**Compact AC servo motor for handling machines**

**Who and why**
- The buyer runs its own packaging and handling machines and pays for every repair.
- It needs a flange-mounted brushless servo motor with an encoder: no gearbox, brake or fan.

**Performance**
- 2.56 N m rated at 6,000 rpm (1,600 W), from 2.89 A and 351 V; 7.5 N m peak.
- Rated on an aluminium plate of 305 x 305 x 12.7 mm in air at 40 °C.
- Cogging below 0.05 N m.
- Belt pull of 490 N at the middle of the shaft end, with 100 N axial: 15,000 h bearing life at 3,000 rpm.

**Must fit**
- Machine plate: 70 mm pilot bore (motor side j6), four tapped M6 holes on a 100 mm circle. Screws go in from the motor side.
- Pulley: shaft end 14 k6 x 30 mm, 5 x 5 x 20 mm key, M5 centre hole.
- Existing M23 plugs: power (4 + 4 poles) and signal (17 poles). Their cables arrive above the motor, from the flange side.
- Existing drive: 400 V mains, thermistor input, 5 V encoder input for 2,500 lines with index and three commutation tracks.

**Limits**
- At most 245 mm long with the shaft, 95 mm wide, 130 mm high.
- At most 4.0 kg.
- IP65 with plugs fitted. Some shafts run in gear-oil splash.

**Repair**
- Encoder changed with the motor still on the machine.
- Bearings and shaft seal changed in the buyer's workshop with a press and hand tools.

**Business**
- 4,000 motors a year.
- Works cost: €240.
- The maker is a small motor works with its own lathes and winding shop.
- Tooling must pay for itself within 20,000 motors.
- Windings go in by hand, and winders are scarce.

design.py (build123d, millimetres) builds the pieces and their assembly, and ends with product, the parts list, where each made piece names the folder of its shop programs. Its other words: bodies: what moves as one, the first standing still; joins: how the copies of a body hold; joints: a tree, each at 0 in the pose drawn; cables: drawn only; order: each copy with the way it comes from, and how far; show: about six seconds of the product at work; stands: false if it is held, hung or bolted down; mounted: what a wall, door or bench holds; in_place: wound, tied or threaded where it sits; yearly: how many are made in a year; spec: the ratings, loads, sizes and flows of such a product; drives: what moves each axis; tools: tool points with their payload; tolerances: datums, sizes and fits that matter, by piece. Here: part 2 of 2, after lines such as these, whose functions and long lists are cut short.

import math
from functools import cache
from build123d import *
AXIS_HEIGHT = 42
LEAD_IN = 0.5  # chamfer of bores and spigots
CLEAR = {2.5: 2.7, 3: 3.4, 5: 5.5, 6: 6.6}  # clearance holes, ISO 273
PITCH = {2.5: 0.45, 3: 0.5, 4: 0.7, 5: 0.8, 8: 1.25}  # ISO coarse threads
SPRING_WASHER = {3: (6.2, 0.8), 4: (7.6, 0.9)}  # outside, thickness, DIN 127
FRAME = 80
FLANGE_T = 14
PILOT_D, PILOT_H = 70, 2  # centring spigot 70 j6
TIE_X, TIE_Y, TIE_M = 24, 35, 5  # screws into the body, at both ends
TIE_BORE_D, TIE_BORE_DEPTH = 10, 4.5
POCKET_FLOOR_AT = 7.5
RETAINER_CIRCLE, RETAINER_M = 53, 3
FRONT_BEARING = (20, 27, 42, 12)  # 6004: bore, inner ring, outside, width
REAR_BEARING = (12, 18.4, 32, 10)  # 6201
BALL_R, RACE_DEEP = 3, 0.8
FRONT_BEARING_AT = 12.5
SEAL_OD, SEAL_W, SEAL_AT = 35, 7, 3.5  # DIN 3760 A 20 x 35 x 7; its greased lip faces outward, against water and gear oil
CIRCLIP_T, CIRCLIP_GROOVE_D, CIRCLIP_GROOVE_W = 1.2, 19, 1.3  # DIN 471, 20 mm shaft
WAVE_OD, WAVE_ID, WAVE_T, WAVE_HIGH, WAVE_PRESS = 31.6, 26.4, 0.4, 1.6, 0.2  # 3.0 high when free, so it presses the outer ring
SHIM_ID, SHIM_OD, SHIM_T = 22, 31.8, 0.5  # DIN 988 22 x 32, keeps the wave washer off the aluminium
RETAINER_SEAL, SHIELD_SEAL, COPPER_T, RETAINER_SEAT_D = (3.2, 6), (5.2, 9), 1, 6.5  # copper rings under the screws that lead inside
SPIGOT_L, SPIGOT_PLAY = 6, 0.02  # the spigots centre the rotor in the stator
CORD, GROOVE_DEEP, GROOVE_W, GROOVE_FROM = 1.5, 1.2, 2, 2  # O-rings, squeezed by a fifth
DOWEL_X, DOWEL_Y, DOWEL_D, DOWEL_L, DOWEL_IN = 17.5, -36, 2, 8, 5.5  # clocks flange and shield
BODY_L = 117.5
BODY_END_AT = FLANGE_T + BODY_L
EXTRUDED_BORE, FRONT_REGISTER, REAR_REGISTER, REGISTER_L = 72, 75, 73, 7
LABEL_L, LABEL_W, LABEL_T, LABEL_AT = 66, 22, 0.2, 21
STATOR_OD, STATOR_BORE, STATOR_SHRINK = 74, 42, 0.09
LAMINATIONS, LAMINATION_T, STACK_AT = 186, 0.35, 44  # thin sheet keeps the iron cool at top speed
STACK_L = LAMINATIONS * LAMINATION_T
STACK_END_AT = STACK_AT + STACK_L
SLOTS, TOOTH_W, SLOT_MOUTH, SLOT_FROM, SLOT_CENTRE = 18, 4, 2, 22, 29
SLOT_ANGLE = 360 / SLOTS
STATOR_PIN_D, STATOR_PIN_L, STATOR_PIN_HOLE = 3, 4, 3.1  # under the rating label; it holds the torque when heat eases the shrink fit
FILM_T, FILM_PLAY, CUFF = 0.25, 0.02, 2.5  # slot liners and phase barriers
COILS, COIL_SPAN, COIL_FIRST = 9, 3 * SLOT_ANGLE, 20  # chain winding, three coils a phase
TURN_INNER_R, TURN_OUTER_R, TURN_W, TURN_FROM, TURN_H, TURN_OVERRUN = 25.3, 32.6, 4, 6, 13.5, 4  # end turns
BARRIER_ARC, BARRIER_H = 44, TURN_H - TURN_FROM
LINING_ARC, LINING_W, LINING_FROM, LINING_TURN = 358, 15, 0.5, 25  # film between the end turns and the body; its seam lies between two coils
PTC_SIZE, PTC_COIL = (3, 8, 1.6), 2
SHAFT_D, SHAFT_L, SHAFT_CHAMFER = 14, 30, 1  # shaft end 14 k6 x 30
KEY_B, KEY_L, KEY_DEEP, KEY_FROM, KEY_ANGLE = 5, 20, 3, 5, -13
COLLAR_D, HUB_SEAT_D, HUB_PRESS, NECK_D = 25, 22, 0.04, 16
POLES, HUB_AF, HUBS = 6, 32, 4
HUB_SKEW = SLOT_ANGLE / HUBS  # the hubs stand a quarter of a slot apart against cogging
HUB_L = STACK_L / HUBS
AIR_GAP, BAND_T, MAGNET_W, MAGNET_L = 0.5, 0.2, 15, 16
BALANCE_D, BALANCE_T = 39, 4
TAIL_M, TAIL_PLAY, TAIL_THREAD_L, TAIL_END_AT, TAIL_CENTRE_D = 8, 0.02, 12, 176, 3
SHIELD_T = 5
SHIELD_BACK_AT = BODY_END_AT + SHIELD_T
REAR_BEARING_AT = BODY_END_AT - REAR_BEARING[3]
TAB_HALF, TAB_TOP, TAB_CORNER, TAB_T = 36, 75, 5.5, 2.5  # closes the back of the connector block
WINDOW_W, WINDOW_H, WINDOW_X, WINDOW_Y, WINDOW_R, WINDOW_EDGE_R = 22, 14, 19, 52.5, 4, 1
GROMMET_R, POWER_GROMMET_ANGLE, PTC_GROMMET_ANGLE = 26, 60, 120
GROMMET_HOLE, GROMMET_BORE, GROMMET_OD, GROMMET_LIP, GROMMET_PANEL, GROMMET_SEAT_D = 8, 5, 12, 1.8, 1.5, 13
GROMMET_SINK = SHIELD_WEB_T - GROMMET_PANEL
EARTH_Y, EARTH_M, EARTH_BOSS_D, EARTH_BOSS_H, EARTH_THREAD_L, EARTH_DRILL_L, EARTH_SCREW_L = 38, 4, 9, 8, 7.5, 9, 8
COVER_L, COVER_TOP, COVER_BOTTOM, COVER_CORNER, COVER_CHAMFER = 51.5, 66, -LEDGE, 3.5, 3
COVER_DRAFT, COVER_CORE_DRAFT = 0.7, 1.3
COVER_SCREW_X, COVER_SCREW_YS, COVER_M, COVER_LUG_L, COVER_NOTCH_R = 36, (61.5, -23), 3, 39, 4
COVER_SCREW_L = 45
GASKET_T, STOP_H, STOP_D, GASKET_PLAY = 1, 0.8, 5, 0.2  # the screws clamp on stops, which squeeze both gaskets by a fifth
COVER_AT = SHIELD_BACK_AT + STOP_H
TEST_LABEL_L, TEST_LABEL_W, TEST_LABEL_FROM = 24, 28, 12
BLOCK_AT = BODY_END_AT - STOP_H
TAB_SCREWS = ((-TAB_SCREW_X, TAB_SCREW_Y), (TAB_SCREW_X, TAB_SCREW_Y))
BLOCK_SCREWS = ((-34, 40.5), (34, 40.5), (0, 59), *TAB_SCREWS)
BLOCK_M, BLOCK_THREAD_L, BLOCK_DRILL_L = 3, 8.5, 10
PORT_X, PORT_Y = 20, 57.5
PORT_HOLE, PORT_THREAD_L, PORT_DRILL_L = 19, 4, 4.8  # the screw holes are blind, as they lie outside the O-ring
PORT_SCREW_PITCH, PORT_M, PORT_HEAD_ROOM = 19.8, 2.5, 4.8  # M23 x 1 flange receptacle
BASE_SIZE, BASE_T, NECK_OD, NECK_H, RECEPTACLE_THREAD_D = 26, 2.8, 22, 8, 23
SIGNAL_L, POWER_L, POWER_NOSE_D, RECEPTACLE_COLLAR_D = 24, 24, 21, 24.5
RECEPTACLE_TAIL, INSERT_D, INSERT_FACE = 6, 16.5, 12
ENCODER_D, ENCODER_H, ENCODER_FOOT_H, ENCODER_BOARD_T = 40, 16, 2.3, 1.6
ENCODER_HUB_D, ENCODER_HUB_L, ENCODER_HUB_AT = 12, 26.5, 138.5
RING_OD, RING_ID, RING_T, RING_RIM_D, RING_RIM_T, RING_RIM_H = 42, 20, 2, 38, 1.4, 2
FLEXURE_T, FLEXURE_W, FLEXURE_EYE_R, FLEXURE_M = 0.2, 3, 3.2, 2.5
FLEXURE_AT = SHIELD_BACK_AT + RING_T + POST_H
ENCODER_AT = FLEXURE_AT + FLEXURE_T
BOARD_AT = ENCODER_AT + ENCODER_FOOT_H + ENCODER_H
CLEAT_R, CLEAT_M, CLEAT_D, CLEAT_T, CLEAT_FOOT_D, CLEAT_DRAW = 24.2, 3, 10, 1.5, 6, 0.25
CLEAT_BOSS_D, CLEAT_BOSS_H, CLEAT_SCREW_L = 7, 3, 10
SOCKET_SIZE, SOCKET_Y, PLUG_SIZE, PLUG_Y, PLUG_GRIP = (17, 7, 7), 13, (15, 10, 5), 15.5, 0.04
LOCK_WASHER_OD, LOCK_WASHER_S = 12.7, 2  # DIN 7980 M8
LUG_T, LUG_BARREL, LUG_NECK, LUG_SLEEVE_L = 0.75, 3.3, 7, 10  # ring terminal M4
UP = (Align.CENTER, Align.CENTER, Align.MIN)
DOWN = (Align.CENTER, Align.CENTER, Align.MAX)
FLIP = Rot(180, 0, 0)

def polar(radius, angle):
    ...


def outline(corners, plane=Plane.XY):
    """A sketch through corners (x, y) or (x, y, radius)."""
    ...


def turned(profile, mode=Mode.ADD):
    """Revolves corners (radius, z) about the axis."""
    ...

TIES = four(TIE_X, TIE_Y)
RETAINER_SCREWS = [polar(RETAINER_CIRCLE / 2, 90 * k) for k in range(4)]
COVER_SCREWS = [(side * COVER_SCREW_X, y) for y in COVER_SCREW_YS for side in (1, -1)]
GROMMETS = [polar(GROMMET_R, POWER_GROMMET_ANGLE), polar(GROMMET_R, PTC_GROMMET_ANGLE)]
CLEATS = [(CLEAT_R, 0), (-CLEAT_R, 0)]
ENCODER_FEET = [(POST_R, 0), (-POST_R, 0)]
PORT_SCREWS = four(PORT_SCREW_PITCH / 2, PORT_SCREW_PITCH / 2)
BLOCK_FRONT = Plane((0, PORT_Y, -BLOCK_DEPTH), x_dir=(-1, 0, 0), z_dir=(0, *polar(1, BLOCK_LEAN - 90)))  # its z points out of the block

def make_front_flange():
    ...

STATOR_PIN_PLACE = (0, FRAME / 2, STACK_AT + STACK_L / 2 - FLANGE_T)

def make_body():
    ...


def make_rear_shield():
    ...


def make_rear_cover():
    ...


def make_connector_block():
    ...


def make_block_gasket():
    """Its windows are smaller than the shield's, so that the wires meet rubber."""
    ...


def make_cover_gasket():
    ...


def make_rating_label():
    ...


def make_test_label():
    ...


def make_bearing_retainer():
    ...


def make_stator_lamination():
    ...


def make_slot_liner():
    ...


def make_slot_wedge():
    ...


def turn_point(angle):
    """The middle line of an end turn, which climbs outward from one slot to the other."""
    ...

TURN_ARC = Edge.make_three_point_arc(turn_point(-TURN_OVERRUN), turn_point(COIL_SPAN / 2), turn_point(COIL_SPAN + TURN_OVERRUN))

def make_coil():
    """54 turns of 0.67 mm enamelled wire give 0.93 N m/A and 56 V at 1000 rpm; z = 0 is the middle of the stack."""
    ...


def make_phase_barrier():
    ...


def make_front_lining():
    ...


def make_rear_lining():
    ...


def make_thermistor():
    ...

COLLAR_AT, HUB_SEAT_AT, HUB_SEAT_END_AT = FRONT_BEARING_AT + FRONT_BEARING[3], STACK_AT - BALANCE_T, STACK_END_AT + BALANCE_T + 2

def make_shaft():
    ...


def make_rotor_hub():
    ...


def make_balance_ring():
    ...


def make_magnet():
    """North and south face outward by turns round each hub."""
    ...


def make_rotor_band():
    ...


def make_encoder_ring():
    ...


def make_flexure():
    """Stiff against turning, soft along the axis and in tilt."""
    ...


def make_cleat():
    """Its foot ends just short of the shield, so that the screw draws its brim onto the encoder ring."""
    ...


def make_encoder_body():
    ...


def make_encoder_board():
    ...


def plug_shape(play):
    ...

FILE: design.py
def make_encoder_socket():
    with BuildPart() as socket:
        Box(*SOCKET_SIZE)
        with Locations((0, PLUG_Y - SOCKET_Y)):
            add(plug_shape(-PLUG_GRIP), mode=Mode.SUBTRACT)
    return socket.part


def make_encoder_plug():
    return plug_shape(0)


def make_encoder_hub():
    with BuildPart() as hub:
        Cylinder(ENCODER_HUB_D / 2, ENCODER_HUB_L, align=UP)
        with Locations((0, 0, BOARD_AT - ENCODER_HUB_AT - 3)):
            Cylinder(ENCODER_D / 2 - 4, 1)  # code disc
        Hole(TAIL_M / 2)
    return hub.part


def make_receptacle_base():
    """M23 flange receptacle: z = 0 lies on the block, the mouth points to +z."""
    with BuildPart() as base:
        with BuildSketch():
            RectangleRounded(BASE_SIZE, BASE_SIZE, 3)
        extrude(amount=BASE_T)
        Cylinder(NECK_OD / 2, NECK_H, align=UP)
        with Locations(*[(x, y, BASE_T) for x, y in PORT_SCREWS]):
            Hole(CLEAR[PORT_M] / 2)
        Cylinder(PORT_HOLE / 2 - 0.1, RECEPTACLE_TAIL, align=DOWN)
        turned([(9.9, 0), (11.9, 0), (11.9, GROOVE_DEEP), (9.9, GROOVE_DEEP)], Mode.SUBTRACT)
        Hole(INSERT_D / 2)
    return base.part


def make_signal_shell():
    r, collar, inner = RECEPTACLE_THREAD_D / 2, RECEPTACLE_COLLAR_D / 2, RECEPTACLE_THREAD_D / 2 - 1.4
    with BuildPart() as shell:
        turned([(INSERT_D / 2, NECK_H), (collar, NECK_H), (collar + 0.3, NECK_H + 0.5), (collar + 0.3, NECK_H + 1.5), (collar - 0.3, NECK_H + 1.8), (collar - 0.3, NECK_H + 5), (r - 0.4, NECK_H + 6.5), (r, NECK_H + 7.5),
                (r, SIGNAL_L - 0.5), (r - 0.5, SIGNAL_L), (inner, SIGNAL_L), (inner, INSERT_FACE), (INSERT_D / 2, INSERT_FACE)])
        with Locations((0, inner, INSERT_FACE)):
            Box(1.4, 1.4, SIGNAL_L - INSERT_FACE - 1, align=UP)  # polarising key
        with Locations(*PORT_SCREWS):
            Hole(PORT_HEAD_ROOM / 2)  # the screw heads pass the collar
    return shell.part


def make_power_shell():
    r, collar, nose = RECEPTACLE_THREAD_D / 2, RECEPTACLE_COLLAR_D / 2, POWER_NOSE_D / 2
    with BuildPart() as shell:
        turned([(INSERT_D / 2, NECK_H), (collar - 0.3, NECK_H), (collar - 0.3, NECK_H + 2), (r, NECK_H + 2.5), (r, POWER_L - 7.5), (nose, POWER_L - 6.5), (nose, POWER_L - 0.3), (nose - 0.3, POWER_L),
                (nose - 0.8, POWER_L), (nose - 0.8, INSERT_FACE), (INSERT_D / 2, INSERT_FACE)])
        with Locations(*PORT_SCREWS):
            Hole(PORT_HEAD_ROOM / 2)
    return shell.part


POWER_PINS = {"U": (-4.6, -2.3), "V": (0, 0.5), "W": (4.6, -2.3), "PE": (0, -5.3)}
BRAKE_PINS = [polar(6.4, angle) for angle in (35, 72, 108, 145)]
SIGNAL_PINS = [*[polar(6.3, 90 + 360 / 11 * (k + 0.5)) for k in range(11)], *[polar(3.2, 90 + 72 * k) for k in range(5)], (0, 0)]
POWER_PIN_D, SMALL_PIN_D, PIN_TIP = 2, 1, 22.5
PIN_TAIL, PIN_COLLAR, PIN_COLLAR_L = RECEPTACLE_TAIL + 1, 0.6, 4


def contact(d):
    """Its collar is caught in the insert."""
    with BuildPart(mode=Mode.PRIVATE) as pin:
        with Locations((0, 0, -PIN_TAIL)):
            Cylinder(d / 2, PIN_TAIL + PIN_TIP, align=UP)
        chamfer(pin.edges().group_by(Axis.Z)[-1], d / 4)
        Cylinder(d / 2 + PIN_COLLAR, PIN_COLLAR_L, align=UP)
    return pin.part


def make_power_insert():
    nose = POWER_NOSE_D / 2 - 0.8
    with BuildPart() as insert:
        turned([(0, -RECEPTACLE_TAIL), (INSERT_D / 2, -RECEPTACLE_TAIL), (INSERT_D / 2, INSERT_FACE), (nose, INSERT_FACE), (nose, POWER_L), (nose - 1, POWER_L), (nose - 1, INSERT_FACE + 1), (0, INSERT_FACE + 1)])
        with Locations((0, 1 - nose, INSERT_FACE)):
            Box(2, 1.6, POWER_L - INSERT_FACE, align=UP)  # polarising key
        for places, d in ((POWER_PINS.values(), POWER_PIN_D), (BRAKE_PINS, SMALL_PIN_D)):
            with Locations(*places):
                add(contact(d), mode=Mode.SUBTRACT)
    return insert.part


def make_signal_insert():
    inner = RECEPTACLE_THREAD_D / 2 - 2.2
    with BuildPart() as insert:
        turned([(0, -RECEPTACLE_TAIL), (INSERT_D / 2, -RECEPTACLE_TAIL), (INSERT_D / 2, INSERT_FACE), (inner, INSERT_FACE), (inner, INSERT_FACE + 1), (0, INSERT_FACE + 1)])
        with Locations(*SIGNAL_PINS):
            add(contact(SMALL_PIN_D), mode=Mode.SUBTRACT)
    return insert.part


def make_power_pin():
    return contact(POWER_PIN_D)


def make_small_pin():
    return contact(SMALL_PIN_D)


def inner_ring(bearing):
    bore, ring, _, width = bearing
    with BuildPart() as part:
        Cylinder(ring / 2, width, align=UP)
        Hole(bore / 2)
        with Locations((0, 0, width / 2)):
            Torus(ring / 2 + BALL_R - RACE_DEEP, BALL_R + 0.03, mode=Mode.SUBTRACT)
    return part.part


def outer_ring(bearing):
    """With balls, cage and shields."""
    _, ring, outside, width = bearing
    with BuildPart() as part:
        Cylinder(outside / 2, width, align=UP)
        chamfer(part.edges().filter_by(GeomType.CIRCLE), 0.3)
        Hole(ring / 2 + 0.05)
        with Locations((0, 0, 0), (0, 0, width)):
            Cylinder(outside / 2 - 2.8, 0.6, mode=Mode.SUBTRACT)
        with Locations((0, 0, width / 2)):
            Torus(ring / 2 + BALL_R - RACE_DEEP, BALL_R)  # the path of the balls
    return part.part


def make_shaft_seal():
    r, w = FRONT_BEARING[0] / 2, SEAL_W
    h = SEAL_OD / 2 - r
    case = [(0.93, 0), (1, 0.1), (1, 0.9), (0.93, 1), (0.76, 1), (0.72, 0.95), (0.72, 0.28)]
    lip = [(0.3, 0.28), (0.25, 0.42), (0.3, 0.56), (0.3, 0.76), (0.36, 0.8), (0.36, 0.88), (0.3, 0.95), (0.23, 0.95), (0, 0.72), (0.205, 0.28), (0.22, 0)]
    with BuildPart() as seal:
        with BuildSketch(Plane.XZ):
            add(outline([*[(r + a * h, b * w) for a, b in case], *[(r + a * w, b * w) for a, b in lip]]))
            with Locations((r + 0.34 * w, 0.66 * w)):
                Circle(0.07 * w)  # garter spring
        revolve(axis=Axis.Z)
    return seal.part


def make_wave_washer():
    wave, turns = (WAVE_HIGH + WAVE_PRESS - WAVE_T) / 2, range(0, 360, 10)
    rims = [Edge.make_spline([(*polar(d / 2, a), wave + polar(wave, 3 * a)[0]) for a in turns], periodic=True) for d in (WAVE_ID, WAVE_OD)]
    with BuildPart() as washer:
        extrude(Face.make_surface_from_curves(*rims), amount=WAVE_T, dir=(0, 0, 1))
    return washer.part


def make_circlip():
    inner, wide, lug, gap, hole = CIRCLIP_GROOVE_D / 2, 2.6, 4, 3.6, 2
    across = (gap + lug) / 2
    with BuildPart() as ring:
        with BuildSketch() as flat:
            with Locations((0, 0.2 * wide)):
                Circle(inner + 0.8 * wide)
            with Locations((-across, -0.6 * inner), (across, -0.6 * inner)):
                Rectangle(lug, inner + lug, align=(Align.CENTER, Align.MAX))
            Circle(inner + lug, mode=Mode.INTERSECT)
            Circle(inner, mode=Mode.SUBTRACT)
            Rectangle(gap, inner + 2 * lug, align=(Align.CENTER, Align.MAX), mode=Mode.SUBTRACT)
            fillet(flat.vertices(), 0.15 * wide)
            down = math.sqrt((inner + lug - hole) ** 2 - across**2)
            with Locations((-across, -down), (across, -down)):
                Circle(hole / 2, mode=Mode.SUBTRACT)
        extrude(amount=CIRCLIP_T)
    return ring.part


def make_key():
    with BuildPart() as key:
        with BuildSketch():
            SlotOverall(KEY_L, KEY_B)
        extrude(amount=KEY_B)
        chamfer(key.edges().group_by(Axis.Z)[0] + key.edges().group_by(Axis.Z)[-1], 0.3)
    return key.part


def make_lock_washer():
    with BuildPart() as washer:
        Cylinder(LOCK_WASHER_OD / 2, LOCK_WASHER_S, align=UP)
        Hole(LOCK_WASHER_OD / 2 - LOCK_WASHER_S)
        with Locations(Location((LOCK_WASHER_OD / 2, 0, LOCK_WASHER_S / 2), (30, 0, 0))):
            Box(LOCK_WASHER_OD / 2, 0.35, 4 * LOCK_WASHER_S, mode=Mode.SUBTRACT)
    return washer.part


def make_nut():
    flats, high = 13, 6.8
    with BuildPart() as nut:
        with BuildSketch():
            RegularPolygon(flats / 2, 6, major_radius=False)
        extrude(amount=high)
        turned([(TAIL_M / 2, 0), (flats / 2 - 0.1, 0), (flats / 2 + 1.2, 0.8), (flats / 2 + 1.2, high - 0.8), (flats / 2 - 0.1, high), (TAIL_M / 2, high)], Mode.INTERSECT)
    return nut.part


def dowel_pin(d, length):
    """ISO 2338."""
    with BuildPart() as pin:
        Cylinder(d / 2, length, align=UP)
        chamfer(pin.edges().filter_by(GeomType.CIRCLE), d / 10)
    return pin.part


def make_dowel():
    return dowel_pin(DOWEL_D, DOWEL_L)


def make_stator_pin():
    return dowel_pin(STATOR_PIN_D, STATOR_PIN_L)


def flat_ring(bore, outside, thickness):
    with BuildPart() as ring:
        Cylinder(outside / 2, thickness, align=UP)
        Hole(bore / 2)
    return ring.part


def make_retainer_seal():
    return flat_ring(*RETAINER_SEAL, COPPER_T)


def make_shield_seal():
    return flat_ring(*SHIELD_SEAL, COPPER_T)


def make_shim():
    return flat_ring(SHIM_ID, SHIM_OD, SHIM_T)


def o_ring(bore):
    with BuildPart() as ring:
        Torus((bore + CORD) / 2, CORD / 2)
    return ring.part


def make_grommet():
    with BuildPart() as grommet:
        with Locations((0, 0, GROMMET_LIP / 2), (0, 0, -GROMMET_PANEL - GROMMET_LIP / 2)):
            Cylinder(GROMMET_OD / 2, GROMMET_LIP)
        fillet(grommet.edges().filter_by(GeomType.CIRCLE), 0.6)
        Cylinder(GROMMET_HOLE / 2, GROMMET_PANEL, align=DOWN)
        Hole(GROMMET_BORE / 2)
    return grommet.part


def make_earth_lug():
    with BuildPart() as lug:
        with BuildSketch():
            Circle(4)
            with Locations((LUG_NECK / 2 - 0.1, 0)):
                Rectangle(LUG_NECK - 0.2, 0.85 * LUG_BARREL)
            Circle(2.15, mode=Mode.SUBTRACT)
        extrude(amount=LUG_T)
        with BuildSketch(Plane.YZ.offset(LUG_NECK - 0.8)):
            with Locations((0, LUG_BARREL / 2)):
                Circle(LUG_BARREL / 2)
                Circle(LUG_BARREL / 2 - LUG_T, mode=Mode.SUBTRACT)
        extrude(amount=4.8)
    return lug.part


def make_earth_sleeve():
    with BuildPart() as sleeve:
        with BuildSketch(Plane.YZ.offset(LUG_NECK)):
            with Locations((0, LUG_BARREL / 2)):
                Circle(LUG_BARREL / 2 + 0.5)
                Circle(LUG_BARREL / 2 + 0.03, mode=Mode.SUBTRACT)
        extrude(amount=LUG_SLEEVE_L)
    return sleeve.part


def pan_screw(d, length):
    """ISO 7045, cross recess."""
    head, high = {2.5: (5, 2.1), 3: (5.6, 2.4), 4: (8, 3.1), 5: (9.5, 3.7)}[d]
    with BuildPart() as screw:
        with BuildSketch(Plane.XZ):
            with BuildLine():
                Polyline((0.28 * head, high), (0, high), (0, -length), (0.38 * d, -length), (d / 2, 0.12 * d - length), (d / 2, 0), (head / 2, 0), (head / 2, 0.42 * high))
                RadiusArc((head / 2, 0.42 * high), (0.28 * head, high), -0.33 * head)
            make_face()
        revolve(axis=Axis.Z)
        for plane in (Plane.XZ, Plane.YZ):
            extrude(outline([(-0.5 * d, high), (-0.15 * d, 0.25 * high), (0.15 * d, 0.25 * high), (0.5 * d, high)], plane), amount=0.1 * d, both=True, mode=Mode.SUBTRACT)
    return screw.part


def cap_screw(d, length):
    """ISO 4762."""
    head, key = {2.5: (4.5, 2), 3: (5.5, 2.5), 5: (8.5, 4)}[d]
    with BuildPart() as screw:
        turned([(0, -length), (0.38 * d, -length), (d / 2, 0.12 * d - length), (d / 2, 0), (head / 2, 0), (head / 2, 0.9 * d), (head / 2 - 0.08 * d, d), (0, d)])
        with BuildSketch(Plane.XY.offset(d)):
            RegularPolygon(key / 2, 6, major_radius=False)
        extrude(amount=-0.55 * d, mode=Mode.SUBTRACT)
    return screw.part


def locked_screw(kind, d, length):
    """A screw with a captive spring washer."""
    outside, thickness = SPRING_WASHER[d]
    with BuildPart() as screw:
        with Locations((0, 0, thickness)):
            add(kind(d, length))
        Cylinder(outside / 2, thickness, align=UP)
    return screw.part


# ---------------------------------------------------------------- places


def at(station, x=0, y=0, turn=0):
    """A place on the motor: x across to the far side, y up from the axis."""
    return Location(Plane((station, x, AXIS_HEIGHT + y), x_dir=(0, 1, 0), z_dir=(1, 0, 0))) * Rot(0, 0, turn)


POWER_PORT, SIGNAL_PORT = [at(BLOCK_AT) * Location(BLOCK_FRONT) * Pos(side * PORT_X, 0) for side in (-1, 1)]
COIL_ANGLES = [COIL_FIRST + 360 / COILS * k for k in range(COILS)]
SLOT_ANGLES = [SLOT_ANGLE * k for k in range(SLOTS)]
BARRIER_START = math.degrees(math.atan2(*tuple(turn_point(COIL_SPAN / 10) - TURN_ARC.arc_center)[1::-1]))
PTC_PLACE = at(STACK_END_AT + TURN_H, turn=COIL_ANGLES[PTC_COIL]) * Pos(TURN_ARC @ 0.5) * Rot(0, 0, COIL_SPAN / 2 - 14)
EARTH_PLACE = at(SHIELD_BACK_AT + EARTH_BOSS_H, 0, EARTH_Y)
PLUG_AT = BOARD_AT + ENCODER_BOARD_T + SOCKET_SIZE[2] / 2

if __name__ == "__main__":
    lamination, liner, wedge, coil, barrier = make_stator_lamination(), make_slot_liner(), make_slot_wedge(), make_coil(), make_phase_barrier()
    hub, magnet, balance, dowel, grommet, cleat = make_rotor_hub(), make_magnet(), make_balance_ring(), make_dowel(), make_grommet(), make_cleat()
    base, port_ring, power_pin, small_pin = make_receptacle_base(), o_ring(20), make_power_pin(), make_small_pin()
    flange_screw, shield_screw, retainer_screw, block_screw = pan_screw(TIE_M, 16), cap_screw(TIE_M, 16), cap_screw(RETAINER_M, 20), cap_screw(BLOCK_M, 10)
    cover_screw, port_screw, cleat_screw, flexure_screw = locked_screw(cap_screw, COVER_M, COVER_SCREW_L), cap_screw(PORT_M, 6), locked_screw(pan_screw, CLEAT_M, CLEAT_SCREW_L), pan_screw(FLEXURE_M, 5)
    retainer_seal, shield_seal = make_retainer_seal(), make_shield_seal()
    groove_middle = GROOVE_FROM + GROOVE_W / 2
    assembly = Compound(children=[
        at(0) * make_front_flange(),  # Front flange-1
        at(FLANGE_T) * make_body(),  # Body-1
        at(BODY_END_AT) * make_rear_shield(),  # Rear shield-1
        at(BLOCK_AT) * make_connector_block(),  # Connector block-1
        at(COVER_AT) * make_rear_cover(),  # Rear cover-1
        at((BLOCK_AT + BODY_END_AT - GASKET_T) / 2) * make_block_gasket(),  # Block gasket-1
        at((SHIELD_BACK_AT + COVER_AT - GASKET_T) / 2) * make_cover_gasket(),  # Cover gasket-1
        Pos(LABEL_AT + LABEL_L / 2, 0, AXIS_HEIGHT + FRAME / 2) * make_rating_label(),  # Rating label-1
        Pos(COVER_AT, 0, AXIS_HEIGHT + COVER_TOP) * Rot(0, COVER_DRAFT, 0) * Pos(TEST_LABEL_FROM + TEST_LABEL_L / 2, 0) * make_test_label(),  # Test label-1
        *[at(TIE_BORE_DEPTH, x, y, 20 * k) * FLIP * flange_screw for k, (x, y) in enumerate(TIES)],  # Flange screw
        *[at(SHIELD_BACK_AT + (COPPER_T if y > 0 else 0), x, y) * shield_screw for x, y in TIES],  # Shield screw
        *[at(SHIELD_BACK_AT, x, y) * shield_seal for x, y in TIES if y > 0],  # Shield screw seal
        *[at(BODY_END_AT + (TAB_T if (x, y) in TAB_SCREWS else SHIELD_T), x, y) * block_screw for x, y in BLOCK_SCREWS],  # Block screw
        *[at(COVER_AT + COVER_LUG_L, x, y) * cover_screw for x, y in COVER_SCREWS],  # Cover screw
        *[at(station, DOWEL_X, DOWEL_Y) * dowel for station in (FLANGE_T + DOWEL_IN - DOWEL_L, BODY_END_AT - DOWEL_IN)],  # Dowel
        at(FLANGE_T + groove_middle) * o_ring(72),  # Front O-ring-1
        at(BODY_END_AT - groove_middle) * o_ring(70),  # Rear O-ring-1
        *[at(STACK_AT + LAMINATION_T * k) * lamination for k in range(LAMINATIONS)],  # Stator lamination
        *[at(STACK_AT - CUFF, turn=angle) * liner for angle in SLOT_ANGLES],  # Slot liner
        *[at(STACK_AT + STACK_L / 2, turn=angle) * Pos(SLOT_FROM, 0) * Rot(0, 90, 0) * wedge for angle in SLOT_ANGLES],  # Slot wedge
        *[at(STACK_AT + STACK_L / 2, turn=angle) * coil for angle in COIL_ANGLES],  # Coil
        *[at(station, turn=angle) * Pos(TURN_ARC.arc_center) * Rot(0, 0, BARRIER_START) * barrier for station in (STACK_AT - TURN_FROM - BARRIER_H, STACK_END_AT + TURN_FROM) for angle in COIL_ANGLES],  # Phase barrier
        at(STACK_AT - LINING_FROM - LINING_W, turn=LINING_TURN) * make_front_lining(),  # Front lining-1
        at(STACK_END_AT + LINING_FROM, turn=LINING_TURN) * make_rear_lining(),  # Rear lining-1
        at(FLANGE_T) * Pos(STATOR_PIN_PLACE) * Rot(90, 0, 0) * make_stator_pin(),  # Stator pin-1
        PTC_PLACE * make_thermistor(),  # Thermistor-1
        at(0, turn=KEY_ANGLE) * make_shaft(),  # Shaft-1
        at(KEY_FROM + KEY_L / 2 - SHAFT_L, turn=KEY_ANGLE) * Pos(SHAFT_D / 2 - KEY_DEEP, 0) * Rot(0, 90, 0) * make_key(),  # Key-1
        *[at(STACK_AT + HUB_L * k, turn=HUB_SKEW * k) * hub for k in range(HUBS)],  # Rotor hub
        *[at(STACK_AT + HUB_L * k + (HUB_L - MAGNET_L) / 2, turn=HUB_SKEW * k + 360 / POLES * n) * magnet for k in range(HUBS) for n in range(POLES)],  # Magnet
        at(STACK_AT) * make_rotor_band(),  # Rotor band-1
        *[at(station) * balance for station in (HUB_SEAT_AT, STACK_END_AT)],  # Balance ring
        at(FRONT_BEARING_AT) * inner_ring(FRONT_BEARING),  # Front bearing inner-1
        at(FRONT_BEARING_AT) * outer_ring(FRONT_BEARING),  # Front bearing outer-1
        at(REAR_BEARING_AT) * inner_ring(REAR_BEARING),  # Rear bearing inner-1
        at(REAR_BEARING_AT) * outer_ring(REAR_BEARING),  # Rear bearing outer-1
        at(FRONT_BEARING_AT - CIRCLIP_T) * make_circlip(),  # Circlip-1
        at(COLLAR_AT) * make_bearing_retainer(),  # Bearing retainer-1
        *[at(POCKET_FLOOR_AT, x, y) * FLIP * retainer_screw for x, y in RETAINER_SCREWS],  # Retainer screw
        *[at(POCKET_FLOOR_AT, x, y) * retainer_seal for x, y in RETAINER_SCREWS],  # Retainer screw seal
        at(SEAL_AT + SEAL_W) * FLIP * make_shaft_seal(),  # Shaft seal-1
        at(BODY_END_AT - WAVE_PRESS) * make_wave_washer(),  # Wave washer-1
        at(BODY_END_AT + WAVE_HIGH) * make_shim(),  # Shim-1
        at(SHIELD_BACK_AT) * make_encoder_ring(),  # Encoder ring-1
        at(FLEXURE_AT) * make_flexure(),  # Flexure-1
        *[at(FLEXURE_AT, x, y) * FLIP * flexure_screw for x, y in ENCODER_FEET],  # Flexure screw
        *[at(SHIELD_BACK_AT, x, y) * cleat for x, y in CLEATS],  # Cleat
        *[at(SHIELD_BACK_AT + RING_T + CLEAT_T, x, y) * cleat_screw for x, y in CLEATS],  # Cleat screw
        at(ENCODER_AT) * make_encoder_body(),  # Encoder body-1
        at(BOARD_AT) * make_encoder_board(),  # Encoder board-1
        at(PLUG_AT, 0, SOCKET_Y) * make_encoder_socket(),  # Encoder socket-1
        at(ENCODER_HUB_AT) * make_encoder_hub(),  # Encoder hub-1
        at(PLUG_AT, 0, PLUG_Y) * make_encoder_plug(),  # Encoder plug-1
        at(ENCODER_HUB_AT + ENCODER_HUB_L) * make_lock_washer(),  # Lock washer-1
        at(ENCODER_HUB_AT + ENCODER_HUB_L + LOCK_WASHER_S) * make_nut(),  # Encoder nut-1
        *[at(SHIELD_BACK_AT - GROMMET_SINK, x, y) * grommet for x, y in GROMMETS],  # Grommet
        EARTH_PLACE * make_earth_lug(),  # Earth lug-1
        EARTH_PLACE * make_earth_sleeve(),  # Earth lug sleeve-1
        EARTH_PLACE * Pos(0, 0, LUG_T) * locked_screw(pan_screw, EARTH_M, EARTH_SCREW_L),  # Earth screw-1
        POWER_PORT * base,  # Power base-1
        POWER_PORT * make_power_shell(),  # Power shell-1
        POWER_PORT * make_power_insert(),  # Power insert-1
        *[POWER_PORT * Pos(x, y) * power_pin for x, y in POWER_PINS.values()],  # Power pin
        *[POWER_PORT * Pos(x, y) * small_pin for x, y in BRAKE_PINS],  # Spare pin
        SIGNAL_PORT * base,  # Signal base-1
        SIGNAL_PORT * make_signal_shell(),  # Signal shell-1
        SIGNAL_PORT * make_signal_insert(),  # Signal insert-1
        *[SIGNAL_PORT * Pos(x, y) * small_pin for x, y in SIGNAL_PINS],  # Signal pin
        *[port * Pos(0, 0, GROOVE_DEEP / 2) * port_ring for port in (POWER_PORT, SIGNAL_PORT)],  # Receptacle O-ring
        *[port * Pos(x, y, BASE_T) * port_screw for port in (POWER_PORT, SIGNAL_PORT) for x, y in PORT_SCREWS],  # Receptacle screw
    ])


# ---------------------------------------------------------------- wiring


def spot(station, x, y):
    return [station, x, AXIS_HEIGHT + y]


def around(station, radius, angle):
    return spot(station, *polar(radius, angle))


def tangent(angle, rise=0):
    return [rise, *polar(1, angle + 90)]


def pin_tail(port, x, y):
    return list((port * Pos(x, y, -PIN_TAIL)).position), list(port.z_axis.direction)


def wire(d, finish, *through):
    return {"d": d, "finish": finish, "through": [["frame", place, way] for place, way in through]}


REAR, FRONT, TOP = [1, 0, 0], [-1, 0, 0], [0, 0, 1]
TURN_TOP_AT = STACK_END_AT + TURN_H
LEAD_D, LINK_D, PTC_LEAD_D, HARNESS_D = 1.8, 1.2, 1, 4


def to_port(start, port, pin):
    """From a grommet in a half circle through the cover, and forward through a window to a pin."""
    tail, way = pin_tail(port, *pin)
    a, b = Vector(start), Vector(tail[1], tail[2] - AXIS_HEIGHT - 1.5)
    turn_at = SHIELD_BACK_AT + 3
    apex = spot(turn_at + (b - a).length / 2, (a.X + b.X) / 2, (a.Y + b.Y) / 2)
    return [(spot(BODY_END_AT, *start), REAR), (spot(turn_at, *start), REAR), (apex, [0, b.X - a.X, b.Y - a.Y]), (spot(turn_at, b.X, b.Y), FRONT), (spot(BLOCK_AT, b.X, b.Y), FRONT), (tail, way)]


def phase_lead(k, pin, colour):
    angle, side = COIL_ANGLES[k], 1 - k
    through = tuple(Vector(GROMMETS[0]) + Vector(polar(1.1, POWER_GROMMET_ANGLE + 180 + 120 * side)))[:2]
    start = (around(TURN_TOP_AT, TURN_INNER_R, angle), [c * side for c in tangent(angle, 0.15 * side)] if side else REAR)
    return wire(LEAD_D, colour, start, *to_port(through, POWER_PORT, POWER_PINS[pin]))


def link(start, end, end_r):
    """A sleeved link that arches over the rear end turns."""
    r, middle = TURN_OUTER_R - 1, (start + end) / 2
    return wire(LINK_D, "#d9c98f plastic", (around(TURN_TOP_AT, r, start), tangent(start + 8, 0.4)), (around(TURN_TOP_AT + 2.8, (r + end_r) / 2, middle), tangent(middle + r - end_r)), (around(TURN_TOP_AT, end_r, end), tangent(end, -0.4)))


def ptc_lead(side, pin):
    start = list((PTC_PLACE * Pos(0.7 * side, -PTC_SIZE[1] / 2 + 1, PTC_SIZE[2])).position)
    through = tuple(Vector(GROMMETS[1]) + Vector(polar(0.7 * side, PTC_GROMMET_ANGLE)))[:2]
    return wire(PTC_LEAD_D, "blue plastic", (start, REAR), *to_port(through, SIGNAL_PORT, pin))


LUG_AT = SHIELD_BACK_AT + EARTH_BOSS_H + LUG_BARREL / 2
# Power: the external drive (400 V mains, 560 V link) gives U, V, W at up to 351 V, 2.89 A rated and 9 A peak. They enter by the 30 A pins of the
#   power receptacle and 0.75 mm2 leads; each phase is three coils in series, joined in star. PE goes by a 1 mm2 wire to its own boss on the shield;
#   the other housings are bonded to it by their screws and by seats and stops that the paint leaves bare.
# Signal: the drive's 5 V, 0.2 A rail feeds the encoder through the signal receptacle and a 14-core harness, which returns A, B, Z and the three
#   commutation tracks as pairs. The PTC has a pair of its own to the drive's thermistor input.
# Stop: the drive holds the fuses and the over-current trip, and its safe torque off cuts U, V and W. No brake is fitted, so the four small power pins are spare.
CABLES = [
    phase_lead(0, "U", "brown plastic"), phase_lead(1, "V", "black plastic"), phase_lead(2, "W", "grey plastic"),
    *[link(angle + COIL_SPAN, angle + 2 * COIL_SPAN, TURN_INNER_R) for angle in COIL_ANGLES[:6]],
    *[link(a + COIL_SPAN, b + COIL_SPAN, TURN_OUTER_R - 1) for a, b in zip(COIL_ANGLES[6:], COIL_ANGLES[7:])],
    wire(LEAD_D, "#7fb321 plastic", (spot(LUG_AT, LUG_NECK + 4, EARTH_Y), [0, 1, 0]), (spot(LUG_AT, LUG_NECK + LUG_SLEEVE_L + 1, EARTH_Y), [0, 1, 0]), (spot(LUG_AT, 25, EARTH_Y + 6.5), TOP),
         (spot(SHIELD_BACK_AT + 2, 23.5, EARTH_Y + 13), [-1, -0.25, 0]), pin_tail(POWER_PORT, *POWER_PINS["PE"])),
    ptc_lead(1, SIGNAL_PINS[6]), ptc_lead(-1, SIGNAL_PINS[7]),
    wire(HARNESS_D, "grey plastic", (spot(PLUG_AT, 0, PLUG_Y + PLUG_SIZE[1] / 2), TOP), (spot(PLUG_AT - 6, -9, 45), [-0.5, -0.5, 0.7]), (spot(SHIELD_BACK_AT + 1, -PORT_X, WINDOW_Y + 2), FRONT), pin_tail(SIGNAL_PORT, 0, 0)),  # its 14 cores fan out to 14 pins
]


# ---------------------------------------------------------------- product


def copies(name, count):
    return [f"{name}-{k + 1}" for k in range(count)]


def made(folder, material, finish, **more):
    return {"folder": folder, "material": material, "finish": finish, **more}


def bought(name, material, finish, grams, **more):
    return {"bought": name, "material": material, "finish": finish, "grams": grams, **more}


def thread(d, start, end, male=False):
    return {"male": male, "d": d, "pitch": PITCH[d], "from": list(start), "to": list(end)}

def bought_locked(kind, d, length, grams):
    return bought(f"{kind} screw with captive spring washer, DIN 6900, M{d} x {length}, class 8.8", "steel", "zinc steel", grams, threads=[thread(d, (0, 0, 0), (0, 0, SPRING_WASHER[d][1] - length), True)])


def fit(d, z, size):
    """The band of the round face of that diameter at height z of its piece."""
    return {"at": [-d / 2, 0, z], "size": size}


def spigot_fits(register, face, way):
    """Both lands of a spigot, before and behind its O-ring."""
    return [fit(register - SPIGOT_PLAY, face + way * z, "js6") for z in (GROOVE_FROM / 2, (GROOVE_FROM + GROOVE_W + SPIGOT_L - LEAD_IN) / 2)]


def put(names, way, travel):
    return {"put": [names] if isinstance(names, str) else names, "from": list(way), "travel": travel}


BLACK = "#38383a paint"
ENCODER = "hollow-shaft incremental encoder 40 mm, bore 8, 2500 lines with commutation tracks, 5 V, 6000 rpm, 100 C"
POWER = "M23 power receptacle, flange, 4 + 4 pins, 630 V 30 A"
SIGNAL = "M23 signal receptacle, flange, 17 pins, 125 V 7 A"
LUG = "crimp ring terminal M4, red, 0.5-1.5 mm2, nylon sleeve, 105 C"
STACK, LINERS, WEDGES = copies("Stator lamination", LAMINATIONS), copies("Slot liner", SLOTS), copies("Slot wedge", SLOTS)
WINDING, BARRIERS, MAGNETS = copies("Coil", COILS), copies("Phase barrier", 2 * COILS), copies("Magnet", HUBS * POLES)
POWER_UNIT = ["Power base-1", "Power shell-1", "Power insert-1", *copies("Power pin", len(POWER_PINS)), *copies("Spare pin", len(BRAKE_PINS))]
SIGNAL_UNIT = ["Signal base-1", "Signal shell-1", "Signal insert-1", *copies("Signal pin", len(SIGNAL_PINS))]
PORT_WAY = list(POWER_PORT.z_axis.direction)

product = {
    "name": "AC servo motor, 2.56 N m",
    "yearly": 4000,
    "pieces": {
        "Front flange": made("front_flange", "aluminium A380", BLACK),
        "Body": made("body", "aluminium 6063-T6", BLACK),
        "Rear shield": made("rear_shield", "aluminium A380", BLACK),
        "Connector block": made("connector_block", "aluminium A380", BLACK),
        "Rear cover": made("rear_cover", "aluminium A380", BLACK),
        "Block gasket": made("block_gasket", "rubber NBR", "black rubber"),
        "Cover gasket": made("cover_gasket", "rubber NBR", "black rubber"),
        "Rating label": made("rating_label", "PET", "#e6e5dc plastic"),
        "Test label": made("test_label", "PET", "white plastic"),
        "Stator lamination": made("stator_lamination", "electrical steel M270-35A", "steel"),
        "Slot liner": made("slot_liner", "PET", "#efe9d5 plastic"),
        "Slot wedge": made("slot_wedge", "PET", "#efe9d5 plastic"),
        "Phase barrier": made("phase_barrier", "PET", "#efe9d5 plastic"),
        "Front lining": made("front_lining", "PET", "#efe9d5 plastic"),
        "Rear lining": made("rear_lining", "PET", "#efe9d5 plastic"),
        "Shaft": made("shaft", "steel C45", "bright steel", threads=[thread(TAIL_M, (0, 0, TAIL_END_AT), (0, 0, TAIL_END_AT - TAIL_THREAD_L), True)]),
        "Rotor hub": made("rotor_hub", "free-cutting steel 11SMnPb30", "steel"),
        "Balance ring": made("balance_ring", "brass C360", "brass"),
        "Bearing retainer": made("bearing_retainer", "structural steel S355", "zinc steel"),
        "Encoder ring": made("encoder_ring", "PA6-GF30", "#d8d2bd plastic", set=True),
        "Flexure": made("flexure", "stainless spring steel 301", "stainless steel", flexible=True),
        "Cleat": made("cleat", "free-cutting steel 11SMnPb30", "zinc steel"),
        "Coil": bought("enamelled copper winding wire 0.67 mm, class 200, 12.5 m", "copper", "copper", 39),
        "Thermistor": bought("PTC thermistor 130 C, DIN 44081", "ceramic", "blue plastic", 0.2),
        "Magnet": bought("loaf magnet 15 x 4.3 x 16, neodymium N38SH", "neodymium", "nickel", 6.9),
        "Rotor band": bought("glass banding tape 0.2 mm, resin impregnated", "glass fibre", "#b9b98a plastic", 3),
        "Front bearing inner": {"bought": "BEARING 6004"},
        "Front bearing outer": {"bought": "BEARING 6004"},
        "Rear bearing inner": {"bought": "BEARING 6201"},
        "Rear bearing outer": {"bought": "BEARING 6201"},
        "Shaft seal": bought("rotary shaft seal 20 x 35 x 7, type A, fkm", "rubber FKM", "black rubber", 10),
        "Wave washer": bought("wave spring washer for bearing 6201, 31.6 x 26.4 x 0.4, free height 3, 50 N", "spring steel", "bright steel", 0.744, flexible=True),
        "Circlip": bought("shaft circlip DIN 471 20 x 1.2, groove 19 x 1.3", "spring steel", "blackened spring steel", 1.308),
        "Key": bought("parallel key DIN6885 A 5 x 5 x 20, steel C45", "steel C45", "bright steel", 3.71),
        "Front O-ring": {"bought": "ORING 72x1.5"},
        "Rear O-ring": {"bought": "ORING 70x1.5"},
        "Receptacle O-ring": {"bought": "ORING 20x1.5"},
        "Dowel": {"bought": "ISO2338 2x8"},
        "Stator pin": {"bought": "ISO2338 3x4"},
        "Shim": bought("shim ring DIN 988 22 x 32 x 0.5", "spring steel", "bright steel", 1.6),
        "Retainer screw seal": bought("flat sealing ring 3.2 x 6 x 1, copper, for M3", "copper", "copper", 0.18),
        "Shield screw seal": bought("flat sealing ring DIN 7603 5 x 9 x 1, copper, for M5", "copper", "copper", 0.38),
        # Screws without a spring washer are set with thread-locking compound, which isn't listed as a join
        "Flange screw": {"bought": "ISO7045 M5x16", "finish": "zinc steel"},
        "Shield screw": {"bought": "ISO4762 M5x16", "finish": "blackened steel"},
        "Retainer screw": {"bought": "ISO4762 M3x20", "finish": "blackened steel"},
        "Block screw": {"bought": "ISO4762 M3x10"},
        "Cover screw": bought_locked("socket cap", COVER_M, COVER_SCREW_L, 3),
        "Receptacle screw": {"bought": "ISO4762 M2.5x6", "finish": "blackened steel"},
        "Cleat screw": bought_locked("pan head", CLEAT_M, CLEAT_SCREW_L, 1),
        "Flexure screw": {"bought": "ISO7045 M2.5x5"},
        "Earth screw": bought_locked("pan head", EARTH_M, EARTH_SCREW_L, 1.9),
        "Encoder nut": {"bought": "ISO4032 M8"},
        "Lock washer": bought("spring lock washer M8, DIN 7980, square section, 8.1 x 12.7 x 2", "zinc steel", "zinc steel", 0.988),
        "Encoder body": bought(ENCODER, "aluminium", "black plastic", 40, threads=[thread(FLEXURE_M, (x, y, 0), (x, y, 7)) for x, y in ENCODER_FEET]),
        "Encoder board": bought(ENCODER, "FR4", "#1d6b36 plastic", 5),
        "Encoder socket": bought(ENCODER, "PA6", "white plastic", 1),
        "Encoder hub": bought(ENCODER, "stainless steel", "stainless steel", 15),
        "Encoder plug": bought("keyed crimp plug, 14 poles, 2 mm pitch", "PA6", "white plastic", 1),
        "Grommet": bought("silicone grommet for an 8 mm hole, 8 x 5, 1.5 mm panel, 180 C", "silicone", "black rubber", 0.4, flexible=True),
        "Earth lug": bought(LUG, "copper, tinned", "tin", 0.56),
        "Earth lug sleeve": bought(LUG, "PA6", "red plastic", 0.08),
        "Power base": bought(POWER, "zinc", BLACK, 15),
        "Power shell": bought(POWER, "brass", "nickel", 15),
        "Power insert": bought(POWER, "PBT", "#2a7fb8 plastic", 6),
        "Power pin": bought(POWER, "brass", "gold", 0.7),
        "Spare pin": bought(POWER, "brass", "gold", 0.2),
        "Signal base": bought(SIGNAL, "zinc", BLACK, 15),
        "Signal shell": bought(SIGNAL, "brass", "nickel", 19),
        "Signal insert": bought(SIGNAL, "PBT", "#2b2620 plastic", 5),
        "Signal pin": bought(SIGNAL, "brass", "gold", 0.2),
    },
    "bodies": {
        "frame": ["Front flange-1", "Body-1"],
        "rotor": ["Shaft-1", "Key-1", *copies("Rotor hub", HUBS), *MAGNETS, "Rotor band-1", *copies("Balance ring", 2), "Front bearing inner-1", "Rear bearing inner-1", "Circlip-1", "Encoder hub-1", "Lock washer-1", "Encoder nut-1"],
    },
    "joins": [
        *[[a, b, "glue"] for a, b in zip(STACK, STACK[1:])],  # bonding varnish
        *[[name, "Body-1", "press"] for name in STACK],  # shrink fit
        *[[name, STACK[LAMINATIONS // 2], "glue"] for name in LINERS],
        *[[name, films[(2 * k + 1 + step) % SLOTS], "glue"] for k, name in enumerate(WINDING) for step in (0, 3) for films in (LINERS, WEDGES)],
        *[[name, WINDING[k % COILS], "glue"] for k, name in enumerate(BARRIERS)],
        ["Thermistor-1", WINDING[PTC_COIL], "glue"],
        *[[name, "Body-1", "glue"] for name in ("Front lining-1", "Rear lining-1")],  # self-adhesive film
        ["Stator pin-1", "Body-1", "glue"],  # retaining compound, which also seals the hole
        *[[name, "Shaft-1", "press"] for name in (*copies("Rotor hub", HUBS), *copies("Balance ring", 2), "Front bearing inner-1", "Rear bearing inner-1")],
        ["Key-1", "Shaft-1", "press"],  # a tap fit, drawn size on size; the customer's hub keeps the key in
        *[[name, f"Rotor hub-{k // POLES + 1}", "glue"] for k, name in enumerate(MAGNETS)],
        *[[name, "Rotor band-1", "glue"] for name in MAGNETS],
        ["Circlip-1", "Shaft-1", "snap"],
        ["Shaft seal-1", "Front flange-1", "press"],  # its rubber case is oversize as sold, and drawn as fitted
        *[[name, "Body-1", "press"] for name in copies("Dowel", 2)],  # m6 in a reamed hole, drawn size on size
        ["Encoder ring-1", "Flexure-1", "stake"],
        ["Encoder plug-1", "Encoder socket-1", "press"],
        ["Rating label-1", "Body-1", "glue"],
        ["Test label-1", "Rear cover-1", "glue"],
    ],
    "joints": [{"name": "shaft", "type": "hinge", "on": "frame", "moves": "rotor", "at": spot(FRONT_BEARING_AT, 0, 0), "axis": REAR}],
    "drives": [{"joint": "shaft", "by": ["Coil-1", "Magnet-1"], "rated": 2.56, "peak": 7.5, "speed": 36000, "brake": False}],
    "tools": [{"on": "Shaft-1", "at": spot(-SHAFT_L / 2, 0, 0), "payload_kg": 50}],
    "cables": CABLES,
    "order": [
        {"put": ["Body-1"]},
        {"group": "stator", "steps": [
            {"put": [STACK[0]]},
            *[put(name, REAR, 10) for name in STACK[1:]],
            put(LINERS, REAR, 80),
            *[{"put": [name], "in_place": "wound"} for name in WINDING],  # wound on a former, then drawn in through the slot mouths
            put(WEDGES, REAR, 95),
            put(BARRIERS[:COILS], FRONT, 15),
            put(BARRIERS[COILS:], REAR, 15),
            put("Thermistor-1", REAR, 10),
        ]},
        put("@stator", FRONT, 120),
        put("Stator pin-1", TOP, 10),
        put("Front lining-1", FRONT, 35),
        put("Rear lining-1", REAR, 28),
        put("Dowel-1", FRONT, 12),
        put("Dowel-2", REAR, 12),
        {"group": "shield", "steps": [{"put": ["Rear shield-1"]}, put(copies("Grommet", 2), REAR, 12), put("Rear O-ring-1", FRONT, 15), put("Shim-1", FRONT, 18), put("Wave washer-1", FRONT, 18)]},
        put("@shield", REAR, 25),
        put(copies("Shield screw seal", 2), REAR, 15),
        put(copies("Shield screw", 4), REAR, 30),
        {"group": "rotor", "steps": [
            {"put": ["Shaft-1"]},
            *[put(name, REAR, 140) for name in ("Balance ring-1", *copies("Rotor hub", HUBS), "Balance ring-2")],
            *[put(name, [0, *polar(1, 90 + HUB_SKEW * (k // POLES) + 360 / POLES * k)], 15) for k, name in enumerate(MAGNETS)],
            {"put": ["Rotor band-1"], "in_place": "wound"},
            put("Bearing retainer-1", FRONT, 65),
            put(["Front bearing inner-1", "Front bearing outer-1"], FRONT, 60),
            put("Circlip-1", FRONT, 50),
            put(["Rear bearing inner-1", "Rear bearing outer-1"], REAR, 60),
            {"group": "flange", "steps": [{"put": ["Front flange-1"]}, put("Shaft seal-1", REAR, 28), put("Front O-ring-1", REAR, 15)]},
            put("@flange", FRONT, 60),  # over a fitting sleeve that guards the seal's lip
            put(copies("Retainer screw seal", 4), FRONT, 15),
            put(copies("Retainer screw", 4), FRONT, 35),
        ]},
        put("@rotor", FRONT, 170),  # on a guide, against the magnets' pull
        put(copies("Flange screw", 4), FRONT, 28),
        {"group": "encoder", "steps": [
            {"put": ["Encoder ring-1"]},
            put("Flexure-1", REAR, 10),
            put(["Encoder body-1", "Encoder board-1", "Encoder socket-1", "Encoder hub-1"], REAR, 15),
            put(copies("Flexure screw", 2), FRONT, 15),
        ]},
        put("@encoder", REAR, 45),
        put("Lock washer-1", REAR, 16),
        put("Encoder nut-1", REAR, 14),
        {"put": ["Cleat-1"], "path": [[1.5, 0, 0], [0, 2, 0], [45, 0, 0]]},
        {"put": ["Cleat-2"], "path": [[1.5, 0, 0], [0, -2, 0], [45, 0, 0]]},
        put(copies("Cleat screw", 2), REAR, 45),
        {"group": "block", "steps": [
            {"put": ["Connector block-1"]},
            put(copies("Receptacle O-ring", 2), PORT_WAY, 10),
            put(POWER_UNIT, PORT_WAY, 20),
            put(SIGNAL_UNIT, PORT_WAY, 20),
            put(copies("Receptacle screw", 8), PORT_WAY, 35),
            put("Block gasket-1", REAR, 10),
        ]},
        {"put": ["@block"], "path": [[-8, 0, 0], [0, 0, 45]]},
        put(copies("Block screw", len(BLOCK_SCREWS)), REAR, 50),
        put(["Earth lug-1", "Earth lug sleeve-1"], REAR, 40),
        put("Earth screw-1", REAR, 40),
        put("Encoder plug-1", TOP, 20),
        put("Cover gasket-1", REAR, 45),
        put("Rear cover-1", REAR, 45),
        put(copies("Cover screw", 4), REAR, 58),
        put("Key-1", [0, *polar(1, KEY_ANGLE)], 12),
        put(["Rating label-1", "Test label-1"], TOP, 15),
    ],
    "show": [{"move": {"shaft": 180}, "seconds": 1}, {"move": {"shaft": 90}, "seconds": 0.7}, {"move": {"shaft": 1170}, "seconds": 2.5, "steady": True}, {"move": {"shaft": 0}, "seconds": 2}],
    "tolerances": {
        "Stator lamination": {"features": [fit(STATOR_OD + STATOR_SHRINK, LAMINATION_T / 2, [0, 0.09])]},  # the blanking die starts at the low limit and wears larger
        "Body": {"features": [fit(STATOR_OD, BODY_L / 2, "H6"), fit(FRONT_REGISTER, REGISTER_L / 2, "JS6"), fit(REAR_REGISTER, BODY_L - REGISTER_L / 2, "JS6")]},
        "Front flange": {"features": [*spigot_fits(FRONT_REGISTER, FLANGE_T, 1), fit(PILOT_D, -PILOT_H / 2, [-0.007, 0.012])]},  # pilot j6
        "Rear shield": {"features": spigot_fits(REAR_REGISTER, 0, -1)},
        "Shaft": {"features": [fit(HUB_SEAT_D + HUB_PRESS, STACK_AT, "js6"), fit(SHAFT_D, -SHAFT_L / 2, [0.001, 0.012])]},  # shaft end k6
        "Rotor hub": {"features": [fit(HUB_SEAT_D, HUB_L / 2, "H7")]},
        "Balance ring": {"features": [fit(HUB_SEAT_D, BALANCE_T / 2, "JS6")]},  # tighter than the hubs, as warm brass grows more
    },
    "stands": False,
    "mounted": ["Front flange-1"],
    "spec": {
        "grams": 3500,
        "size": [219, 84, 118],
        "volts": 351,
        "watts": 1600,  # at the shaft: rated torque at 6000 rpm, flanged to the usual aluminium rating plate of 305 x 305 x 12.7 in air of 40 C
        "ip": 65,  # with both plugs screwed on
        "mates": [["Front flange-1", "PCD 100"], ["Shaft-1", "M5"]],
        "loads": [{"on": "Shaft-1", "newtons": 490, "way": [0, 0, -1], "at": spot(-SHAFT_L / 2, 0, 0)}, {"joint": "shaft", "newton_metres": 7.5}],
    },
}
